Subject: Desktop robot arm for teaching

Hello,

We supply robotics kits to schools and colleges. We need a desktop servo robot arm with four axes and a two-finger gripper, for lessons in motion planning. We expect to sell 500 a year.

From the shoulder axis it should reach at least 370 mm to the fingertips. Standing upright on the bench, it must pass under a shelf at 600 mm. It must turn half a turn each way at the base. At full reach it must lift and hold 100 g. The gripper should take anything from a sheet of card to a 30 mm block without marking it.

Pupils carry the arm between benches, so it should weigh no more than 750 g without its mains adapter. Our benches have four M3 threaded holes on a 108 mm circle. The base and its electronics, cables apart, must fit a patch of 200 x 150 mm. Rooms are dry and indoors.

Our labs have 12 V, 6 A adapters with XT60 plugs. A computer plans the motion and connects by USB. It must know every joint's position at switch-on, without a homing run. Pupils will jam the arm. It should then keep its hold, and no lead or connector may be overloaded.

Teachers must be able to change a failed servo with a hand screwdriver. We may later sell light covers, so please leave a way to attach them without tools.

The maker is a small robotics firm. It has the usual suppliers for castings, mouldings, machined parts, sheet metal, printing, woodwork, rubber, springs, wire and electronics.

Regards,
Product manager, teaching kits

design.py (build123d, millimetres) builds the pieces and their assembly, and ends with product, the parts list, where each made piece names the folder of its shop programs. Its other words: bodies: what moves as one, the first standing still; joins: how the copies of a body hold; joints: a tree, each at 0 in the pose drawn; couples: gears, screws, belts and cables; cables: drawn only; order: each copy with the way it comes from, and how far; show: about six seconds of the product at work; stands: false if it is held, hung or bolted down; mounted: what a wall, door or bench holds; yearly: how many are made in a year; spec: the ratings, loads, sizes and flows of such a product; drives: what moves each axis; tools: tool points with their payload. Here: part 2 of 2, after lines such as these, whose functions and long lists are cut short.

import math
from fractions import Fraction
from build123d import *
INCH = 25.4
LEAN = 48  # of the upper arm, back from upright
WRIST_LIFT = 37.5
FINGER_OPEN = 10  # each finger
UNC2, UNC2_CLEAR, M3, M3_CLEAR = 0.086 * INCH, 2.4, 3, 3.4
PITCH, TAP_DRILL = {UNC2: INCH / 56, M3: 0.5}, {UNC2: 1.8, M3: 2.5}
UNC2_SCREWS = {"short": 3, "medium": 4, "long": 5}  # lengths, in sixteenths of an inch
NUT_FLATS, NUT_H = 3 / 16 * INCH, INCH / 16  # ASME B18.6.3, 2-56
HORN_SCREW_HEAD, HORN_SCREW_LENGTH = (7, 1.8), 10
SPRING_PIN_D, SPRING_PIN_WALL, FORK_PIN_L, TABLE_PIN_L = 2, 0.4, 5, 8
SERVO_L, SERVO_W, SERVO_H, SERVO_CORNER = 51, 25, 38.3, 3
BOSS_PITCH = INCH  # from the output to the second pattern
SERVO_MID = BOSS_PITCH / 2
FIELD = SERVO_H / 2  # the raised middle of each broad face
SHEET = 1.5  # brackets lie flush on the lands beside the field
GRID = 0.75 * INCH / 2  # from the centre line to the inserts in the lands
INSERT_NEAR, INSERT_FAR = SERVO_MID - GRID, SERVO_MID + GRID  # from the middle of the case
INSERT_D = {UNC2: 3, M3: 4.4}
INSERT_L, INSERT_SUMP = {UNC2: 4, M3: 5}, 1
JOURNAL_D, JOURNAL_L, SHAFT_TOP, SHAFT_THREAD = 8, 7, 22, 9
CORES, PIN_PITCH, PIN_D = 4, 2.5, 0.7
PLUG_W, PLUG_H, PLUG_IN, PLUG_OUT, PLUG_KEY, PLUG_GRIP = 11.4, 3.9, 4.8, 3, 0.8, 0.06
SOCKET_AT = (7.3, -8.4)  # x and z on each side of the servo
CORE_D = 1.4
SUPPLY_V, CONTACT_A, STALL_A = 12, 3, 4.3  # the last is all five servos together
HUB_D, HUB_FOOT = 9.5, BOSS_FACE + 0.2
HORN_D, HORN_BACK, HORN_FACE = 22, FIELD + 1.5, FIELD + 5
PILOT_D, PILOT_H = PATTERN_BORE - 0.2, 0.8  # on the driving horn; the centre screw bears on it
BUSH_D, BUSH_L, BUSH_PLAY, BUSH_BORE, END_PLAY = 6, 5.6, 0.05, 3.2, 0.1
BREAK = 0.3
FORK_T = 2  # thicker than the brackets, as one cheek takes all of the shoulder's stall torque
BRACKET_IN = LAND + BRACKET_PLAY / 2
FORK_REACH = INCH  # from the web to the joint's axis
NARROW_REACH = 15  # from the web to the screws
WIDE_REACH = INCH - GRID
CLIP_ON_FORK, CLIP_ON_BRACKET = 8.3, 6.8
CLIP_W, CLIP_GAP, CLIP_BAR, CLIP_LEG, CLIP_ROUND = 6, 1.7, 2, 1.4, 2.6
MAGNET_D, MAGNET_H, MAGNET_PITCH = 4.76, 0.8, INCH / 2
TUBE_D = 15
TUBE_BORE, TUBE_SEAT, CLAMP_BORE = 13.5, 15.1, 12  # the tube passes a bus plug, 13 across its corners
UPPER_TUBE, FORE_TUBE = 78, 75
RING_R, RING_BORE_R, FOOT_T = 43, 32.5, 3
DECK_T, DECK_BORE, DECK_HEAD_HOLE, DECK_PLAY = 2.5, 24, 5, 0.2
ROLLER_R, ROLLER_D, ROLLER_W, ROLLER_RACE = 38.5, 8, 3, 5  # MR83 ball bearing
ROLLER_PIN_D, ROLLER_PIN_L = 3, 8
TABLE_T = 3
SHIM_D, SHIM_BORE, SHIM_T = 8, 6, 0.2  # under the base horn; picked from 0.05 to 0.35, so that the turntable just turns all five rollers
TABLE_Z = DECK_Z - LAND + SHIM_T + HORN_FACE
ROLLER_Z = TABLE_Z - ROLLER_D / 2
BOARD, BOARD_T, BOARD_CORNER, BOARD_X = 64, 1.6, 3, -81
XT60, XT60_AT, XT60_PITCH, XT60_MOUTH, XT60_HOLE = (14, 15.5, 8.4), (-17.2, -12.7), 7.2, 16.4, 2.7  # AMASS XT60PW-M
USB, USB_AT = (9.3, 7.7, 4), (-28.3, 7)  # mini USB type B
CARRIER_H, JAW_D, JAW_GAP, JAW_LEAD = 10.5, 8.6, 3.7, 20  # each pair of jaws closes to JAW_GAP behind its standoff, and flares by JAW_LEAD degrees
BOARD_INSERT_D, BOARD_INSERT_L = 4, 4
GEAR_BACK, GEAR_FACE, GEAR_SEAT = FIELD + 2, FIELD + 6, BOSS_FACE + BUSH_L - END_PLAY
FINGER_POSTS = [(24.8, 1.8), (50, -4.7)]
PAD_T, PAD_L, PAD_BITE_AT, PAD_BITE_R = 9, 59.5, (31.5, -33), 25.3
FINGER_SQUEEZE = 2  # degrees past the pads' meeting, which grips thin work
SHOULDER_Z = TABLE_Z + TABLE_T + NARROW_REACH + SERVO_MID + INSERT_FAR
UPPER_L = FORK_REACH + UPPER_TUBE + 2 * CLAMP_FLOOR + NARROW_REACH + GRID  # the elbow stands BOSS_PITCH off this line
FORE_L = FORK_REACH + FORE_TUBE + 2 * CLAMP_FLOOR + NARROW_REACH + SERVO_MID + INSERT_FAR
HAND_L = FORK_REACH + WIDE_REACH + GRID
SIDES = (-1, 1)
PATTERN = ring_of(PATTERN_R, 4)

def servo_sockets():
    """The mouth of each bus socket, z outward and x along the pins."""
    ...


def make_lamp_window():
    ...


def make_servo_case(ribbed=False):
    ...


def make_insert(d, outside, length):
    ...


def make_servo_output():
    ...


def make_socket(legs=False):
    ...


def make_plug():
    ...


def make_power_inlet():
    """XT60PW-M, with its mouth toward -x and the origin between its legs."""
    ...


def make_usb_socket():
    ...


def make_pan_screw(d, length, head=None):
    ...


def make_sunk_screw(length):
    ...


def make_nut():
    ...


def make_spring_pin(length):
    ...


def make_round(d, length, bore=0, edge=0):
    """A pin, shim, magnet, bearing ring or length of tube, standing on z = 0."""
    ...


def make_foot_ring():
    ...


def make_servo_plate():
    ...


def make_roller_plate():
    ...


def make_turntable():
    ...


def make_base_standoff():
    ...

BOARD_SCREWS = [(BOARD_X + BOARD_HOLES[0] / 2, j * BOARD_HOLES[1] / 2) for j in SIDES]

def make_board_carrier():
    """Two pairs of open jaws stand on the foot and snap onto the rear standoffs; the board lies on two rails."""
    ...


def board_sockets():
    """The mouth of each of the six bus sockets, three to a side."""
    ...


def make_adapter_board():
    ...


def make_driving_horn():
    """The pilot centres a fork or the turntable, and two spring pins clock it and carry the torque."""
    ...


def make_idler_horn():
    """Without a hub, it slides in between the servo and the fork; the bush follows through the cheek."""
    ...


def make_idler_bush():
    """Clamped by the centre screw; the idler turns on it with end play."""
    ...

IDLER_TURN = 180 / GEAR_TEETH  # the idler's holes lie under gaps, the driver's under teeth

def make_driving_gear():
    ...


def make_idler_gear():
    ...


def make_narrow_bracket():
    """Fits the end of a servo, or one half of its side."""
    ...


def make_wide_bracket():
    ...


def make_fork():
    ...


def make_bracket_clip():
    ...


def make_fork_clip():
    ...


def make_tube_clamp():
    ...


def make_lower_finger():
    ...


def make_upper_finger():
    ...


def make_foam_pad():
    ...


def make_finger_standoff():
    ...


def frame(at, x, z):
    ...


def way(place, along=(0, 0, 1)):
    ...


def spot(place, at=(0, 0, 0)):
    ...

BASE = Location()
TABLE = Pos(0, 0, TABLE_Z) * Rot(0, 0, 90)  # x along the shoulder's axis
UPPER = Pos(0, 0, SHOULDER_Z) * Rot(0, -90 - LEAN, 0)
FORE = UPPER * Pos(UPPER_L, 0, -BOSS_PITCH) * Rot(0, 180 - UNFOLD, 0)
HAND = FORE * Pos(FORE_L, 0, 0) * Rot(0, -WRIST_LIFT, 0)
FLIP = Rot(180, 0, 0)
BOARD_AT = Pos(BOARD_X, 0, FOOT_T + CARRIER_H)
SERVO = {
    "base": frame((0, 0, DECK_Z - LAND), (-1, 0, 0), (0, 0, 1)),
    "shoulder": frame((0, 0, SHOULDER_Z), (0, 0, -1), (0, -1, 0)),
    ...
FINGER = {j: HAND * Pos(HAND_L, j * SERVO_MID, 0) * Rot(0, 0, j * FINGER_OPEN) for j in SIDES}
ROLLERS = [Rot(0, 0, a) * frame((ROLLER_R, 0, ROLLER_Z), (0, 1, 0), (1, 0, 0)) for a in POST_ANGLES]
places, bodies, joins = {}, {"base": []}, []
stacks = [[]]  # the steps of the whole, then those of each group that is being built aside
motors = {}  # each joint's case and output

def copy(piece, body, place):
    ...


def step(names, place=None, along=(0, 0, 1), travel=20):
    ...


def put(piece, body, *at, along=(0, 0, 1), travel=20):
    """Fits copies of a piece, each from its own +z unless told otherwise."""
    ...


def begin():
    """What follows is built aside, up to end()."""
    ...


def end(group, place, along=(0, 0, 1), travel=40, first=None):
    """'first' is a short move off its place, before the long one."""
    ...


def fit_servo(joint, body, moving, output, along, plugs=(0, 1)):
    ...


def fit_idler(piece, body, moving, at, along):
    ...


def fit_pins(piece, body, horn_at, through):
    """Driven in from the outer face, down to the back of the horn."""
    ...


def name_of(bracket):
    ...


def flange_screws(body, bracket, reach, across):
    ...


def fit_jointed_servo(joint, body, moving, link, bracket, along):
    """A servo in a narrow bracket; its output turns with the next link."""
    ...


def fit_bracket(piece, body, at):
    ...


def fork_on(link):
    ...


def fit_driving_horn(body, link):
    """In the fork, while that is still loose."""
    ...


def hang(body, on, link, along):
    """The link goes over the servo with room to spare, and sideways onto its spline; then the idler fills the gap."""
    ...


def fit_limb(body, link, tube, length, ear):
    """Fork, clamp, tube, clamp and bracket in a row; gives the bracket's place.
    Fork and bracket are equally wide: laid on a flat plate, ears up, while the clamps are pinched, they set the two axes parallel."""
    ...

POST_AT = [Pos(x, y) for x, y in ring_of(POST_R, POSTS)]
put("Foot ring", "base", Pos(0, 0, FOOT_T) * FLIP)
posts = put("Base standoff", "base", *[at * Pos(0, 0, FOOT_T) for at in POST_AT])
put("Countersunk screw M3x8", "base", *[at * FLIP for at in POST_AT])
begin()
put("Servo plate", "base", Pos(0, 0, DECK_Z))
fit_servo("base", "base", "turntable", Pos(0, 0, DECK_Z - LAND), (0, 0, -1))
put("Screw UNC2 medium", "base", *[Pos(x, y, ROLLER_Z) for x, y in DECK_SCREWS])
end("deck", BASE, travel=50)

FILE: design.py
for n, at in enumerate(ROLLERS, 1):
    begin()
    race = at * Pos(0, 0, -ROLLER_W / 2)
    step([copy("Roller inner ring", "base", race), copy("Roller outer ring", f"roller {n}", race)])
    joins.append([put("Roller pin", "base", at * Pos(0, 0, -ROLLER_PIN_L / 2))[0], f"Roller inner ring-{n}", "press"])
    end(f"roller {n}", BASE, travel=12)
put("Roller plate", "base", Pos(0, 0, ROLLER_Z + DECK_T) * FLIP, along=(0, 0, -1))
put("Screw M3x10", "base", *[at * Pos(0, 0, ROLLER_Z + DECK_T) for at in POST_AT])

# Board
begin()
put("Board carrier", "base", Pos(0, 0, FOOT_T))
inserts = put("Board insert", "base", *[Pos(x, y, FOOT_T + CARRIER_H) for x, y in BOARD_SCREWS])
joins.extend([name, "Board carrier-1", "press"] for name in inserts)
begin()
put("Adapter board", "base", BOARD_AT)
fitted = put("Board socket", "base", *[BOARD_AT * at for at in board_sockets()], along=(0, 1, 0))
fitted += put("Power inlet", "base", BOARD_AT * Pos(*XT60_AT, BOARD_T)) + put("USB socket", "base", BOARD_AT * Pos(*USB_AT, BOARD_T))
joins.extend([name, "Adapter board-1", "solder"] for name in fitted)
end("board", BASE, travel=15)
put("Screw M3x5", "base", *[Pos(x, y, FOOT_T + CARRIER_H + BOARD_T) for x, y in BOARD_SCREWS])
end("carrier", BASE, (-1, 0, 0), 20)
joins.extend(["Board carrier-1", name, "snap"] for name in posts[2:4])
joins.append([put("Bus plug", "base", BOARD_AT * board_sockets()[-1], travel=8)[0], fitted[5], "press"])

# Turntable and shoulder
BASE_HORN = TABLE * Pos(0, 0, -HORN_FACE)
put("Shim", "turntable", BASE_HORN * Pos(0, 0, HUB_FOOT - SHIM_T))
begin()
stack = put("Driving horn", "turntable", BASE_HORN) + put("Turntable", "turntable", TABLE)
bracket = fit_bracket("Narrow bracket", "turntable", TABLE * Pos(0, 0, TABLE_T))
fit_pins("Spring pin 2x8", "turntable", BASE_HORN, stack + [name_of(bracket)])
put("Screw UNC2 long", "turntable", *[bracket * Pos(x, y, SHEET) for x, y in PATTERN])
end("turntable", BASE, travel=20)
put("Horn screw", "turntable", BASE_HORN * Pos(0, 0, HORN_FACE + PILOT_H))
fit_jointed_servo("shoulder", "turntable", "upper arm", UPPER, bracket, (-1, 0, 0))

# Upper arm and elbow
begin()
fit_jointed_servo("elbow", "upper arm", "forearm", FORE, fit_limb("upper arm", UPPER, "Upper tube", UPPER_TUBE, 1), way(SERVO["elbow"].inverse() * UPPER, (1, 0, 0)))
hang("upper arm", "turntable", UPPER, (1, 0, 0))

# Forearm and wrist
begin()
fit_jointed_servo("wrist", "forearm", "hand", HAND, fit_limb("forearm", FORE, "Forearm tube", FORE_TUBE, -1), (-1, 0, 0))
hang("forearm", "upper arm", FORE, (0, 0, 1))

# Hand and fingers
begin()
fork = fit_bracket("Fork", "hand", fork_on(HAND))
bracket = fit_bracket("Wide bracket", "hand", HAND * frame((FORK_REACH, 0, 0), (0, 0, 1), (1, 0, 0)))
put("Screw UNC2 medium", "hand", *[fork * Pos(x, y, FORK_T) for x, y in PATTERN], travel=10)
put("Nut UNC2", "hand", *[bracket * Pos(x, y, SHEET) for x, y in PATTERN], travel=10)
fit_driving_horn("hand", HAND)
begin()  # its socket faces the bracket's web, so the lead is plugged in first
fit_servo("gripper", "hand", "right finger", FINGER[-1] * FLIP, (0, 1, 0), plugs=(0,))
end("gripper servo", HAND, (1, 0, 0), 45)
flange_screws("hand", bracket, WIDE_REACH, (-INSERT_FAR, INSERT_FAR))
put("Driving gear", "right finger", FINGER[-1] * FLIP)
put("Horn screw", "right finger", FINGER[-1] * FLIP * Pos(0, 0, GEAR_SEAT))
fit_idler("Idler gear", "hand", "left finger", FINGER[1] * FLIP * Rot(0, 0, -IDLER_TURN), (0, 0, 1))
for j, body in zip(SIDES, ("right finger", "left finger")):
    foot = FINGER[j] * Pos(0, 0, -GEAR_FACE)
    flat = lambda z: foot * Pos(0, 0, z) * Rot(90 - 90 * j, 0, 0)  # the right finger is the left one turned over
    holes = [foot * Pos(x, j * y) for x, y in FINGER_POSTS]
    begin()
    put("Lower finger", body, flat(-SHEET / 2))
    put("Finger standoff", body, *holes)
    put("Screw M3x6", body, *[at * Pos(0, 0, -SHEET) * FLIP for at in holes])
    for layer in (0.5, 1.5):
        put("Foam pad", body, flat(layer * PAD_T), along=(0, 0, j))
    put("Upper finger", body, flat(2 * PAD_T + SHEET / 2), along=(0, 0, j))
    put("Screw M3x6", body, *[at * Pos(0, 0, 2 * PAD_T + SHEET) for at in holes])
    end(body, foot, (0, 0, -1), 30)
    put("Screw UNC2 short", body, *[foot * Pos(x, y, -SHEET) * FLIP for x, y in PATTERN])
hang("hand", "forearm", HAND, (1, 0, 0))

# Electrics
# 12 V rail: a 6 A mains adapter (not drawn) -> XT60 inlet -> 3 A very fast-acting fuse in clips -> six bus sockets, which share those 3 A.
# At its peak torque a standard servo draws 0.72 A and the high-torque one 1.47 A: 4.3 A in all, which the board's copper and the 22 AWG cores bear for good.
# A servo passes that for half a second at most (3 K in a contact), then holds at the limit stored with its address: shoulder 1.1 A, elbow 0.6 A, the others 0.3 A.
# So a jammed arm draws 2.6 A, within the 3 A of plugs and fuse, and stays up; at full reach and grip it draws 2 A. The fuse is for a shorted lead.
# 5 V rail: the board's regulator, or USB, 100 mA, for the USB-to-serial chip and the lamps. 3.3 V rail: a second regulator, 50 mA, for the radio socket.
# Each servo holds its own motor, bridge driver, absolute encoder and current, voltage and temperature sensing; none has a brake.
# Five flat leads (receive, supply, ground, transmit; 22 AWG) chain board -> base -> shoulder -> elbow -> wrist -> gripper.
# The arm has no stop button: the host's stop command, or pulling the XT60 plug, cuts the drives.
LIFT = CORE_D / 2 + 0.03  # from a face to the cores that lie on it
TURN_R = 4.8  # the usual bend of a lead
CHEEK = -(HORN_FACE + FORK_T + LIFT)


def along(body, place, *stations):
    """Stations of a flat lead: its middle, its heading, the way from one core to the next and, if spread, their pitch."""
    return [(body, Vector(spot(place, at)), Vector(way(place, heading)).normalized(), Vector(way(place, across)).normalized() * (pitch or [CORE_D])[0]) for at, heading, across, *pitch in stations]


def plug(body, socket, leaving):
    return along(body, socket, ((0, 0, PLUG_OUT), (0, 0, 1 if leaving else -1), (1, 0, 0), PIN_PITCH))


def through_fork(body, link, side):
    """Under the clip, in at the window, over the web's screws and into the tube."""
    flat, clip, web = (0, 0, side), FORK_REACH - CLIP_ON_FORK, FORK_REACH - FORK_T - LIFT
    return along(body, link, ((clip - CLIP_W / 2, CHEEK, 0), (1, 0, 0), flat), ((web - TURN_R, CHEEK, 0), (1, 0, 0), flat), ((web, CHEEK + TURN_R, 0), (0, 1, 0), flat),
                 ((FORK_REACH - TURN_R, -9, 0), (-0.05, 1, 0), flat), ((FORK_REACH - TURN_R, -TURN_R, 0), (0, 1, 0), flat), ((FORK_REACH, 0, 0), (1, 0, 0), flat))


socket_of = {joint: [at * s for s in servo_sockets()] for joint, at in SERVO.items()}
ELBOW_END, WRIST_END = UPPER * Pos(UPPER_L, 0, 0), FORE * Pos(FORE_L, 0, 0)
PLUGGED = SERVO_W / 2 + PLUG_OUT  # from a servo's middle to the top of its plugs
PINS_Y, PINS_DOWN = -SOCKET_AT[1], SOCKET_AT[0]
SERVO_FRONT = -(BRACKET_IN + SHEET + LIFT)
BIGHT = [(1, 22, (0, 0, 1), 2.2), (1, 36, (0, 0, 1), CORE_D), (2, 36 + TURN_R, (0, -1, 0), CORE_D), (3, 36, (0, 0, -1), CORE_D), (3, 20, (0, 0, -1), CORE_D), (4, 20 - TURN_R, (0, -1, 0), CORE_D)]  # spare length under the deck
leads = [
    # board to base servo
    plug("base", BOARD_AT * board_sockets()[-1], True)
    + along("base", BASE, ((-50, 53, 17), (1, 0, 0), (0, 1, 0)), ((-20, 44, 17), (0.8, -0.6, 0), (0.6, 0.8, 0)))
    + plug("base", socket_of["base"][0], False),
    # base servo to shoulder servo; the bight and the loop pay out for half a turn each way
    plug("base", socket_of["base"][1], True)
    + along("base", BASE, *[((-PINS_DOWN, -PLUGGED - out * TURN_R, z), heading, (-1, 0, 0), pitch) for out, z, heading, pitch in BIGHT])
    + along("turntable", BASE, ((-6, -64, 15), (0, -1, 0), (-1, 0, 0)), ((-5, -69, 20), (0.1, 0, 1), (-1, 0, 0)), ((-4, -65, 25), (0.1, 1, 0.3), (-1, 0, 0)),
            ((0, -49, 34), (0.3, 0.7, 0.65), (-1, 0, 0.3)), ((2, -47, 47), (0, 0.1, 1), (-1, 0, 0)), ((1.5, -40, 54.6), (-0.1, 1, 0.05), (-1, 0, 0)),
            ((0, SERVO_FRONT - 4.3, TABLE_Z + TABLE_T + LIFT), (0, 1, 0), (-1, 0, 0)), ((0, SERVO_FRONT, TABLE_Z + TABLE_T + LIFT + 4.3), (0, 0, 1), (-1, 0, 0)),
            ((0, SERVO_FRONT, 62.5), (0, 0, 1), (-1, 0, 0)), ((-6, -21.5, 74), (-0.65, 0, 0.75), (-0.75, 0, -0.65)), ((-16, -18, 85), (-0.55, 0.5, 0.65), (-0.4, 0.4, -0.7)),
            ((-PLUGGED - TURN_R, -5, 93), (0, 1, 0.35), (0, 0.35, -1)), ((-PLUGGED - TURN_R, PINS_Y - TURN_R, SHOULDER_Z - PINS_DOWN), (0, 1, 0), (0, 0, -1), 2.2))
    + plug("turntable", socket_of["shoulder"][0], False),
    # shoulder servo to elbow servo, through the upper tube
    plug("turntable", socket_of["shoulder"][1], True)
    + along("turntable", BASE, ((PLUGGED + TURN_R, PINS_Y - TURN_R, SHOULDER_Z - PINS_DOWN - 0.5), (0, -1, -0.2), (0, 0, -1), 2.2), ((21.5, -7, 87), (0.1, -0.8, -0.6), (0, 0.6, -0.8)))
    + along("upper arm", BASE, ((21, -22, 80.5), (-0.25, -1, -0.15), (0, 0.15, -1)), ((10, -34, 81.5), (-0.85, -0.5, 0.2), (-0.2, 0, -1)), ((-7.5, -42, 89), (-0.8, -0.2, 0.55), (-0.55, 0, -0.8)),
            ((-11.5, -39.5, 97.5), (0.05, 0.65, 0.75), (-0.9, 0.2, -0.3)), ((-7.5, -31, 104.5), (0.1, 0.65, 0.75), (-0.9, 0.3, -0.3)))
    + through_fork("upper arm", UPPER, 1)
    + along("upper arm", ELBOW_END, ((-NARROW_REACH - GRID, 0, 0), (1, 0, 0), (0, 0.9, 0.42)), ((-PLUGGED - TURN_R, 1.9, -4.1), (0, 0.42, -0.9), (0, 0.9, 0.42)),
            ((-PLUGGED - TURN_R, PINS_Y - 1.9, PINS_DOWN - BOSS_PITCH + 4.2), (0, 0.42, -0.9), (0, 0.1, 1), 2.5))
    + plug("upper arm", socket_of["elbow"][1], False),
    # elbow servo to wrist servo, through the forearm tube
    plug("upper arm", socket_of["elbow"][0], True)
    + along("forearm", FORE, ((-26, -3, -7), (-0.3, -1, 0.05), (0, 0, -1)), ((-29, -24, -4), (0, -1, 0.15), (0, 0, -1)), ((-21, -32, -3), (1, -0.1, 0), (0, 0, -1)), ((0, -29.5, -2), (1, 0.2, 0.12), (0, 0, -1)))
    + through_fork("forearm", FORE, -1)
    + along("forearm", WRIST_END, ((-NARROW_REACH - SERVO_MID - INSERT_FAR, 0, 0), (1, 0, 0), (0, 1, 0)), ((-44, -1, 6), (0.15, -0.25, 1), (0, 1, 0.25)), ((-38, -4.5, 15), (0.85, -0.25, 0.5), (0.2, 1, 0)),
            ((-23, -3, 22.5), (0.85, 0.35, 0.4), (-0.4, 0.9, 0)), ((-11, 5, 25.5), (0.6, 0.7, -0.35), (-0.8, 0.55, -0.2), 1.7))
    + plug("forearm", socket_of["wrist"][0], False),
    # wrist servo to gripper servo
    plug("forearm", socket_of["wrist"][1], True)
    + along("forearm", WRIST_END, ((-PINS_DOWN, PINS_Y - TURN_R, -PLUGGED - TURN_R), (0, -1, 0), (-1, 0, 0), 2.2), ((-7.5, -8, -19.5), (0, -1, 0.05), (-0.35, 0, -0.95)))
    + along("hand", HAND, ((-17.5, -22, -10), (0.1, -1, 0.05), (0.3, 0, -1)), ((-11, -28.3, -7), (0.9, -0.1, 0.4), (0.4, 0, -0.9)), ((3, -28.3, -1.5), (1, 0.1, 0.25), (0.25, 0, -1)),
            ((FORK_REACH - CLIP_ON_FORK - CLIP_W / 2, CHEEK, 0), (1, 0, 0), (0, 0, -1)), ((FORK_REACH - CLIP_ON_FORK + CLIP_W / 2, CHEEK, 0), (1, 0, 0), (0, 0, -1)),
            ((28, -26, -3), (0.8, 0.2, -0.55), (-0.55, 0, -0.8)), ((33, -18, -8), (0.05, 0.95, -0.25), (0, -0.25, -0.95)), ((32, -7.5, -4), (-0.15, 0.55, 0.8), (0, 0.8, -0.55), 1.8),
            ((HAND_L - PLUGGED - TURN_R, PINS_DOWN - SERVO_MID, PINS_Y - TURN_R), (0, 0, 1), (0, 1, 0), 2.3))
    + plug("hand", socket_of["gripper"][0], False),
]
cables = [{"d": CORE_D, "finish": "black plastic", "through": [[body, list(at + across * (k - (CORES - 1) / 2)), list(heading)] for body, at, heading, across in lead]} for lead in leads for k in range(CORES)]


def copies(piece, shape):
    return [place * shape for place in places[piece]]


if __name__ == "__main__":
    output, window, socket = make_servo_output(), make_lamp_window(), make_socket()
    insert = {d: make_insert(d, INSERT_D[d], INSERT_L[d]) for d in (UNC2, M3)}
    screw = {name: make_pan_screw(UNC2, sixteenths * INCH / 16) for name, sixteenths in UNC2_SCREWS.items()}
    assembly = Compound(children=[
        *copies("Foot ring", make_foot_ring()),  # Foot ring
        *copies("Base standoff", make_base_standoff()),  # Base standoff
        *copies("Servo plate", make_servo_plate()),  # Servo plate
        *copies("Roller plate", make_roller_plate()),  # Roller plate
        *copies("Turntable", make_turntable()),  # Turntable
        *copies("Board carrier", make_board_carrier()),  # Board carrier
        *copies("Adapter board", make_adapter_board()),  # Adapter board
        *copies("Narrow bracket", make_narrow_bracket()),  # Narrow bracket
        *copies("Wide bracket", make_wide_bracket()),  # Wide bracket
        *copies("Fork", make_fork()),  # Fork
        *copies("Tube clamp", make_tube_clamp()),  # Tube clamp
        *copies("Bracket clip", make_bracket_clip()),  # Bracket clip
        *copies("Fork clip", make_fork_clip()),  # Fork clip
        *copies("Driving horn", make_driving_horn()),  # Driving horn
        *copies("Idler horn", make_idler_horn()),  # Idler horn
        *copies("Idler bush", make_idler_bush()),  # Idler bush
        *copies("Driving gear", make_driving_gear()),  # Driving gear
        *copies("Idler gear", make_idler_gear()),  # Idler gear
        *copies("Lower finger", make_lower_finger()),  # Lower finger
        *copies("Upper finger", make_upper_finger()),  # Upper finger
        *copies("Finger standoff", make_finger_standoff()),  # Finger standoff
        *copies("Foam pad", make_foam_pad()),  # Foam pad
        *copies("Upper tube", make_round(TUBE_D, UPPER_TUBE, TUBE_BORE)),  # Upper tube
        *copies("Forearm tube", make_round(TUBE_D, FORE_TUBE, TUBE_BORE)),  # Forearm tube
        *copies("Servo case", make_servo_case()),  # Servo case
        *copies("Servo output", output),  # Servo output
        *copies("Servo lamp window", window),  # Servo lamp window
        *copies("Servo socket", socket),  # Servo socket
        *copies("Servo insert UNC2", insert[UNC2]),  # Servo insert UNC2
        *copies("Servo insert M3", insert[M3]),  # Servo insert M3
        *copies("High-torque servo case", make_servo_case(ribbed=True)),  # High-torque servo case
        *copies("High-torque servo output", output),  # High-torque servo output
        *copies("High-torque servo lamp window", window),  # High-torque servo lamp window
        *copies("High-torque servo socket", socket),  # High-torque servo socket
        *copies("High-torque servo insert UNC2", insert[UNC2]),  # High-torque servo insert UNC2
        *copies("High-torque servo insert M3", insert[M3]),  # High-torque servo insert M3
        *copies("Bus plug", make_plug()),  # Bus plug
        *copies("Board socket", make_socket(legs=True)),  # Board socket
        *copies("Power inlet", make_power_inlet()),  # Power inlet
        *copies("USB socket", make_usb_socket()),  # USB socket
        *copies("Board insert", make_insert(M3, BOARD_INSERT_D, BOARD_INSERT_L)),  # Board insert
        *copies("Roller inner ring", make_round(ROLLER_RACE - BUSH_PLAY, ROLLER_W, ROLLER_PIN_D)),  # Roller inner ring
        *copies("Roller outer ring", make_round(ROLLER_D, ROLLER_W, ROLLER_RACE, BREAK / 2)),  # Roller outer ring
        *copies("Roller pin", make_round(ROLLER_PIN_D, ROLLER_PIN_L, edge=BREAK)),  # Roller pin
        *copies("Shim", make_round(SHIM_D, SHIM_T, SHIM_BORE)),  # Shim
        *copies("Spring pin 2x5", make_spring_pin(FORK_PIN_L)),  # Spring pin 2x5
        *copies("Spring pin 2x8", make_spring_pin(TABLE_PIN_L)),  # Spring pin 2x8
        *copies("Magnet", make_round(MAGNET_D, MAGNET_H, edge=BREAK / 2)),  # Magnet
        *copies("Horn screw", make_pan_screw(M3, HORN_SCREW_LENGTH, HORN_SCREW_HEAD)),  # Horn screw
        *copies("Screw UNC2 short", screw["short"]),  # Screw UNC2 short
        *copies("Screw UNC2 medium", screw["medium"]),  # Screw UNC2 medium
        *copies("Screw UNC2 long", screw["long"]),  # Screw UNC2 long
        *copies("Screw M3x5", make_pan_screw(M3, 5)),  # Screw M3x5
        *copies("Screw M3x6", make_pan_screw(M3, 6)),  # Screw M3x6
        *copies("Screw M3x10", make_pan_screw(M3, 10)),  # Screw M3x10
        *copies("Countersunk screw M3x8", make_sunk_screw(8)),  # Countersunk screw M3x8
        *copies("Nut UNC2", make_nut()),  # Nut UNC2
    ])


def own(name, material, finish):
    return {name: {"folder": name.lower().replace(" ", "_"), "material": material, "finish": finish}}


def thread(d, start, length, male=False):
    return [{"male": male, "d": d, "pitch": PITCH[d], "from": [0, 0, start], "to": [0, 0, start - length]}]

def servo(kind, bought, grams):
    parts = {
        "case": {"material": "PA6-GF30", "finish": "black plastic", "grams": grams - 8},
        "output": {"material": "brass C360", "finish": "brass", "grams": 3, "threads": thread(M3, SHAFT_TOP, SHAFT_THREAD)},
        "lamp window": {"material": "PC", "finish": "#9a9ca3 plastic", "grams": 0.2},
        "socket": {"material": "PA6", "finish": "#ece6cf plastic", "grams": 0.2},
        "insert UNC2": {"material": "brass C360", "finish": "brass", "grams": 0.12, "threads": thread(UNC2, 0, INSERT_L[UNC2])},
        "insert M3": {"material": "brass C360", "finish": "brass", "grams": 0.35, "threads": thread(M3, 0, INSERT_L[M3])},
    }
    return {f"{kind} {part}": {"bought": bought, **words} for part, words in parts.items()}


def hinge(name, on, moves, place, along, **words):
    return {"name": name, "type": "hinge", "on": on, "moves": moves, "at": spot(place), "axis": way(place, along), **words}


BLACK, ANODISED, STEEL = "black plastic", "black anodised", "blackened steel"
STANDARD, HIGH_TORQUE = {"rated": 0.27, "peak": 1.37}, {"rated": 0.57, "peak": 2.8}  # N m, moving and static
ROLLER = "ball bearing MR83ZZ 3x8x3"

product = {
    "name": "Desktop four-axis servo arm with geared gripper",
    "yearly": 500,
    "pieces": {
        **own("Foot ring", "phenolic laminate", BLACK),
        **own("Servo plate", "phenolic laminate", BLACK),
        **own("Roller plate", "phenolic laminate", BLACK),
        **own("Turntable", "phenolic laminate", BLACK),
        **own("Base standoff", "aluminium 6061-T6", ANODISED),
        **own("Board carrier", "PA12", BLACK),
        **own("Adapter board", "FR4", BLACK),
        **own("Narrow bracket", "aluminium 5052-H32", ANODISED),
        **own("Wide bracket", "aluminium 5052-H32", ANODISED),
        **own("Fork", "aluminium 5052-H32", ANODISED),
        **own("Tube clamp", "aluminium 7075-T6", ANODISED),
        **own("Bracket clip", "ABS", BLACK),
        **own("Fork clip", "ABS", BLACK),
        **own("Driving horn", "aluminium 6061-T6", ANODISED),
        **own("Idler horn", "acetal (POM)", BLACK),
        **own("Idler bush", "brass C360", "brass"),
        **own("Driving gear", "aluminium 6061-T6", ANODISED),
        **own("Idler gear", "aluminium 6061-T6", ANODISED),
        **own("Lower finger", "aluminium 5052-H32", ANODISED),
        **own("Upper finger", "aluminium 5052-H32", ANODISED),
        **own("Finger standoff", "aluminium 6061-T6", ANODISED),
        **own("Foam pad", "foam", "#38393b foam"),
        "Upper tube": {"bought": f"woven carbon-fibre tube {TUBE_D} x {TUBE_BORE} x {UPPER_TUBE}", "material": "carbon fibre", "finish": "#26272a plastic", "grams": 4},
        "Forearm tube": {"bought": f"woven carbon-fibre tube {TUBE_D} x {TUBE_BORE} x {FORE_TUBE}", "material": "carbon fibre", "finish": "#26272a plastic", "grams": 3.9},
        **servo("Servo", "serial bus servo LSS-ST1, 12 V 0.3 A running, 253:1, current limit, 360 degree absolute encoder", 57),
        **servo("High-torque servo", "serial bus servo LSS-HT1, 12 V 0.6 A running, current limit, 360 degree absolute encoder", 80),
        "Bus plug": {"bought": "keyed 4-pin plug of a bus lead, Molex 5264, 3 A", "material": "PA6", "finish": "white plastic", "grams": 0.4},
        "Board socket": {"bought": "4-pin right-angle socket Molex 5268-04A, 3 A", "material": "PA6", "finish": "#ece6cf plastic", "grams": 0.4},
        "Power inlet": {"bought": "XT60PW-M power connector, 30 A", "material": "PA6", "finish": "#f2b632 plastic", "grams": 4},
        "USB socket": {"bought": "mini USB type B socket", "material": "brass C260", "finish": "gold", "grams": 0.7},
        "Board insert": {"bought": "INSERT M3x4"},
        "Roller inner ring": {"bought": ROLLER, "material": "bearing steel 100Cr6", "finish": "steel", "grams": 0.2},
        "Roller outer ring": {"bought": ROLLER, "material": "bearing steel 100Cr6", "finish": "steel", "grams": 0.5},
        "Roller pin": {"bought": "ISO2338 3x8"},
        "Shim": {"bought": f"precision shim washer {SHIM_BORE} x {SHIM_D} x {SHIM_T}", "material": "stainless steel 304", "finish": "steel", "grams": 0.04},
        **{f"Spring pin 2x{length}": {"bought": f"slotted spring pin ISO 8752 2x{length}", "material": "spring steel", "finish": STEEL, "grams": 0.015 * length} for length in (FORK_PIN_L, TABLE_PIN_L)},
        "Magnet": {"bought": f"MAGNET {MAGNET_D}x{MAGNET_H}", "finish": "nickel"},
        "Horn screw": {"bought": "cross-recessed truss head screw M3x10", "material": "stainless steel 304", "finish": "nickel", "grams": 0.9, "threads": thread(M3, 0, HORN_SCREW_LENGTH, male=True)},
        # Screws into metal are set with medium thread locker: 2-56 at 0.3 N m, M3 at 0.45 N m, but the clamps' pinch screws at 0.3 N m, which the thin tube bears
        **{f"Screw UNC2 {name}": {"bought": f"cross-recessed pan head screw 2-56 UNC x {Fraction(n, 16)} inch", "material": "bolt steel 23MnB4", "finish": STEEL, "grams": 0.13 + 0.04 * n,
                                  "threads": thread(UNC2, 0, n * INCH / 16, male=True)} for name, n in UNC2_SCREWS.items()},
        **{f"Screw {size}": {"bought": f"ISO7045 {size}", "finish": STEEL} for size in ("M3x5", "M3x6", "M3x10")},
        "Countersunk screw M3x8": {"bought": "ISO10642 M3x8", "finish": STEEL},
        "Nut UNC2": {"bought": "hexagon machine screw nut 2-56 UNC", "material": "mild steel S235", "finish": STEEL, "grams": 0.2, "threads": thread(UNC2, NUT_H, NUT_H)},
    },
    "bodies": bodies,
    "joins": joins,
    "joints": [
        hinge("base", "base", "turntable", TABLE, (0, 0, 1), range=[-180, 180]),
        hinge("shoulder", "turntable", "upper arm", UPPER, (0, 1, 0), range=[LEAN - 90, LEAN + 90], after={"elbow": -150}),  # folded, the hand would meet the base
        hinge("elbow", "upper arm", "forearm", FORE, (0, 1, 0), range=[-180, 0]),
        hinge("wrist", "forearm", "hand", HAND, (0, 1, 0), range=[WRIST_LIFT - 90, WRIST_LIFT + 90], after={"elbow": -90}),  # folded, the hand would meet the turntable
        hinge("gripper", "hand", "right finger", FINGER[-1] * Pos(0, 0, -FIELD), (0, 0, -1), range=[-FINGER_OPEN - FINGER_SQUEEZE, 90 - FINGER_OPEN]),
        hinge("left finger", "hand", "left finger", FINGER[1] * Pos(0, 0, -FIELD), (0, 0, -1)),
        *[hinge(f"roller {n}", "base", f"roller {n}", at, (0, 0, 1)) for n, at in enumerate(ROLLERS, 1)],
    ],
    "couples": [
        {"follows": "left finger", "drive": "gripper", "ratio": -1, "between": ["Idler gear-1", "Driving gear-1"]},
    ],
    # With the payload, a level forearm asks 0.64 N m of the elbow and a level arm 1.21 N m of the shoulder (empty, 0.38 and 0.82).
    # Both are over the moving rating and under half of the static one: these servos lift there slowly, and hold there only briefly.
    "drives": [{"joint": joint, "by": motors[joint], "speed": 360, "brake": False, **(HIGH_TORQUE if joint == "shoulder" else STANDARD)} for joint in SERVO],
    "tools": [{"on": motors["gripper"][0], "at": spot(HAND, (HAND_L + FINGER_POSTS[1][0], 0, PAD_T - GEAR_FACE)), "payload_kg": 0.1}],
    "cables": cables,
    "order": stacks[0],  # each long lead goes plug first through window, webs, clamps and tube before its link's servo goes in; plugs are listed apart from their leads
    "stands": False,
    "mounted": ["Foot ring-1"],  # by four M3 screws of the bench's; the outstretched arm tips a loose base
    "show": [
        {"move": {"shoulder": 35, "elbow": -55, "wrist": 45, "gripper": 35}, "seconds": 1},
        {"move": {"base": -50, "shoulder": 64, "elbow": -60, "wrist": 62}, "seconds": 1.1},
        {"move": {"gripper": -4}, "seconds": 0.5},
        {"move": {"base": 0, "shoulder": 40, "elbow": -105, "wrist": 50}, "seconds": 1},
        {"move": {"base": 55, "shoulder": 64, "elbow": -60, "wrist": 62}, "seconds": 1.1},
        {"move": {"gripper": 50}, "seconds": 0.5},
        {"move": {"base": 0, "shoulder": 0, "elbow": 0, "wrist": 0, "gripper": 0}, "seconds": 1.3},
    ],
    "spec": {"grams": 650, "volts": SUPPLY_V, "loads": [
        *[{"joint": joint, "newton_metres": (HIGH_TORQUE if joint == "shoulder" else STANDARD)["peak"]} for joint in SERVO],
        {"on": "Power inlet-1", "newtons": 30, "way": [-1, 0, 0]},  # pulling the power plug
    ]},
}
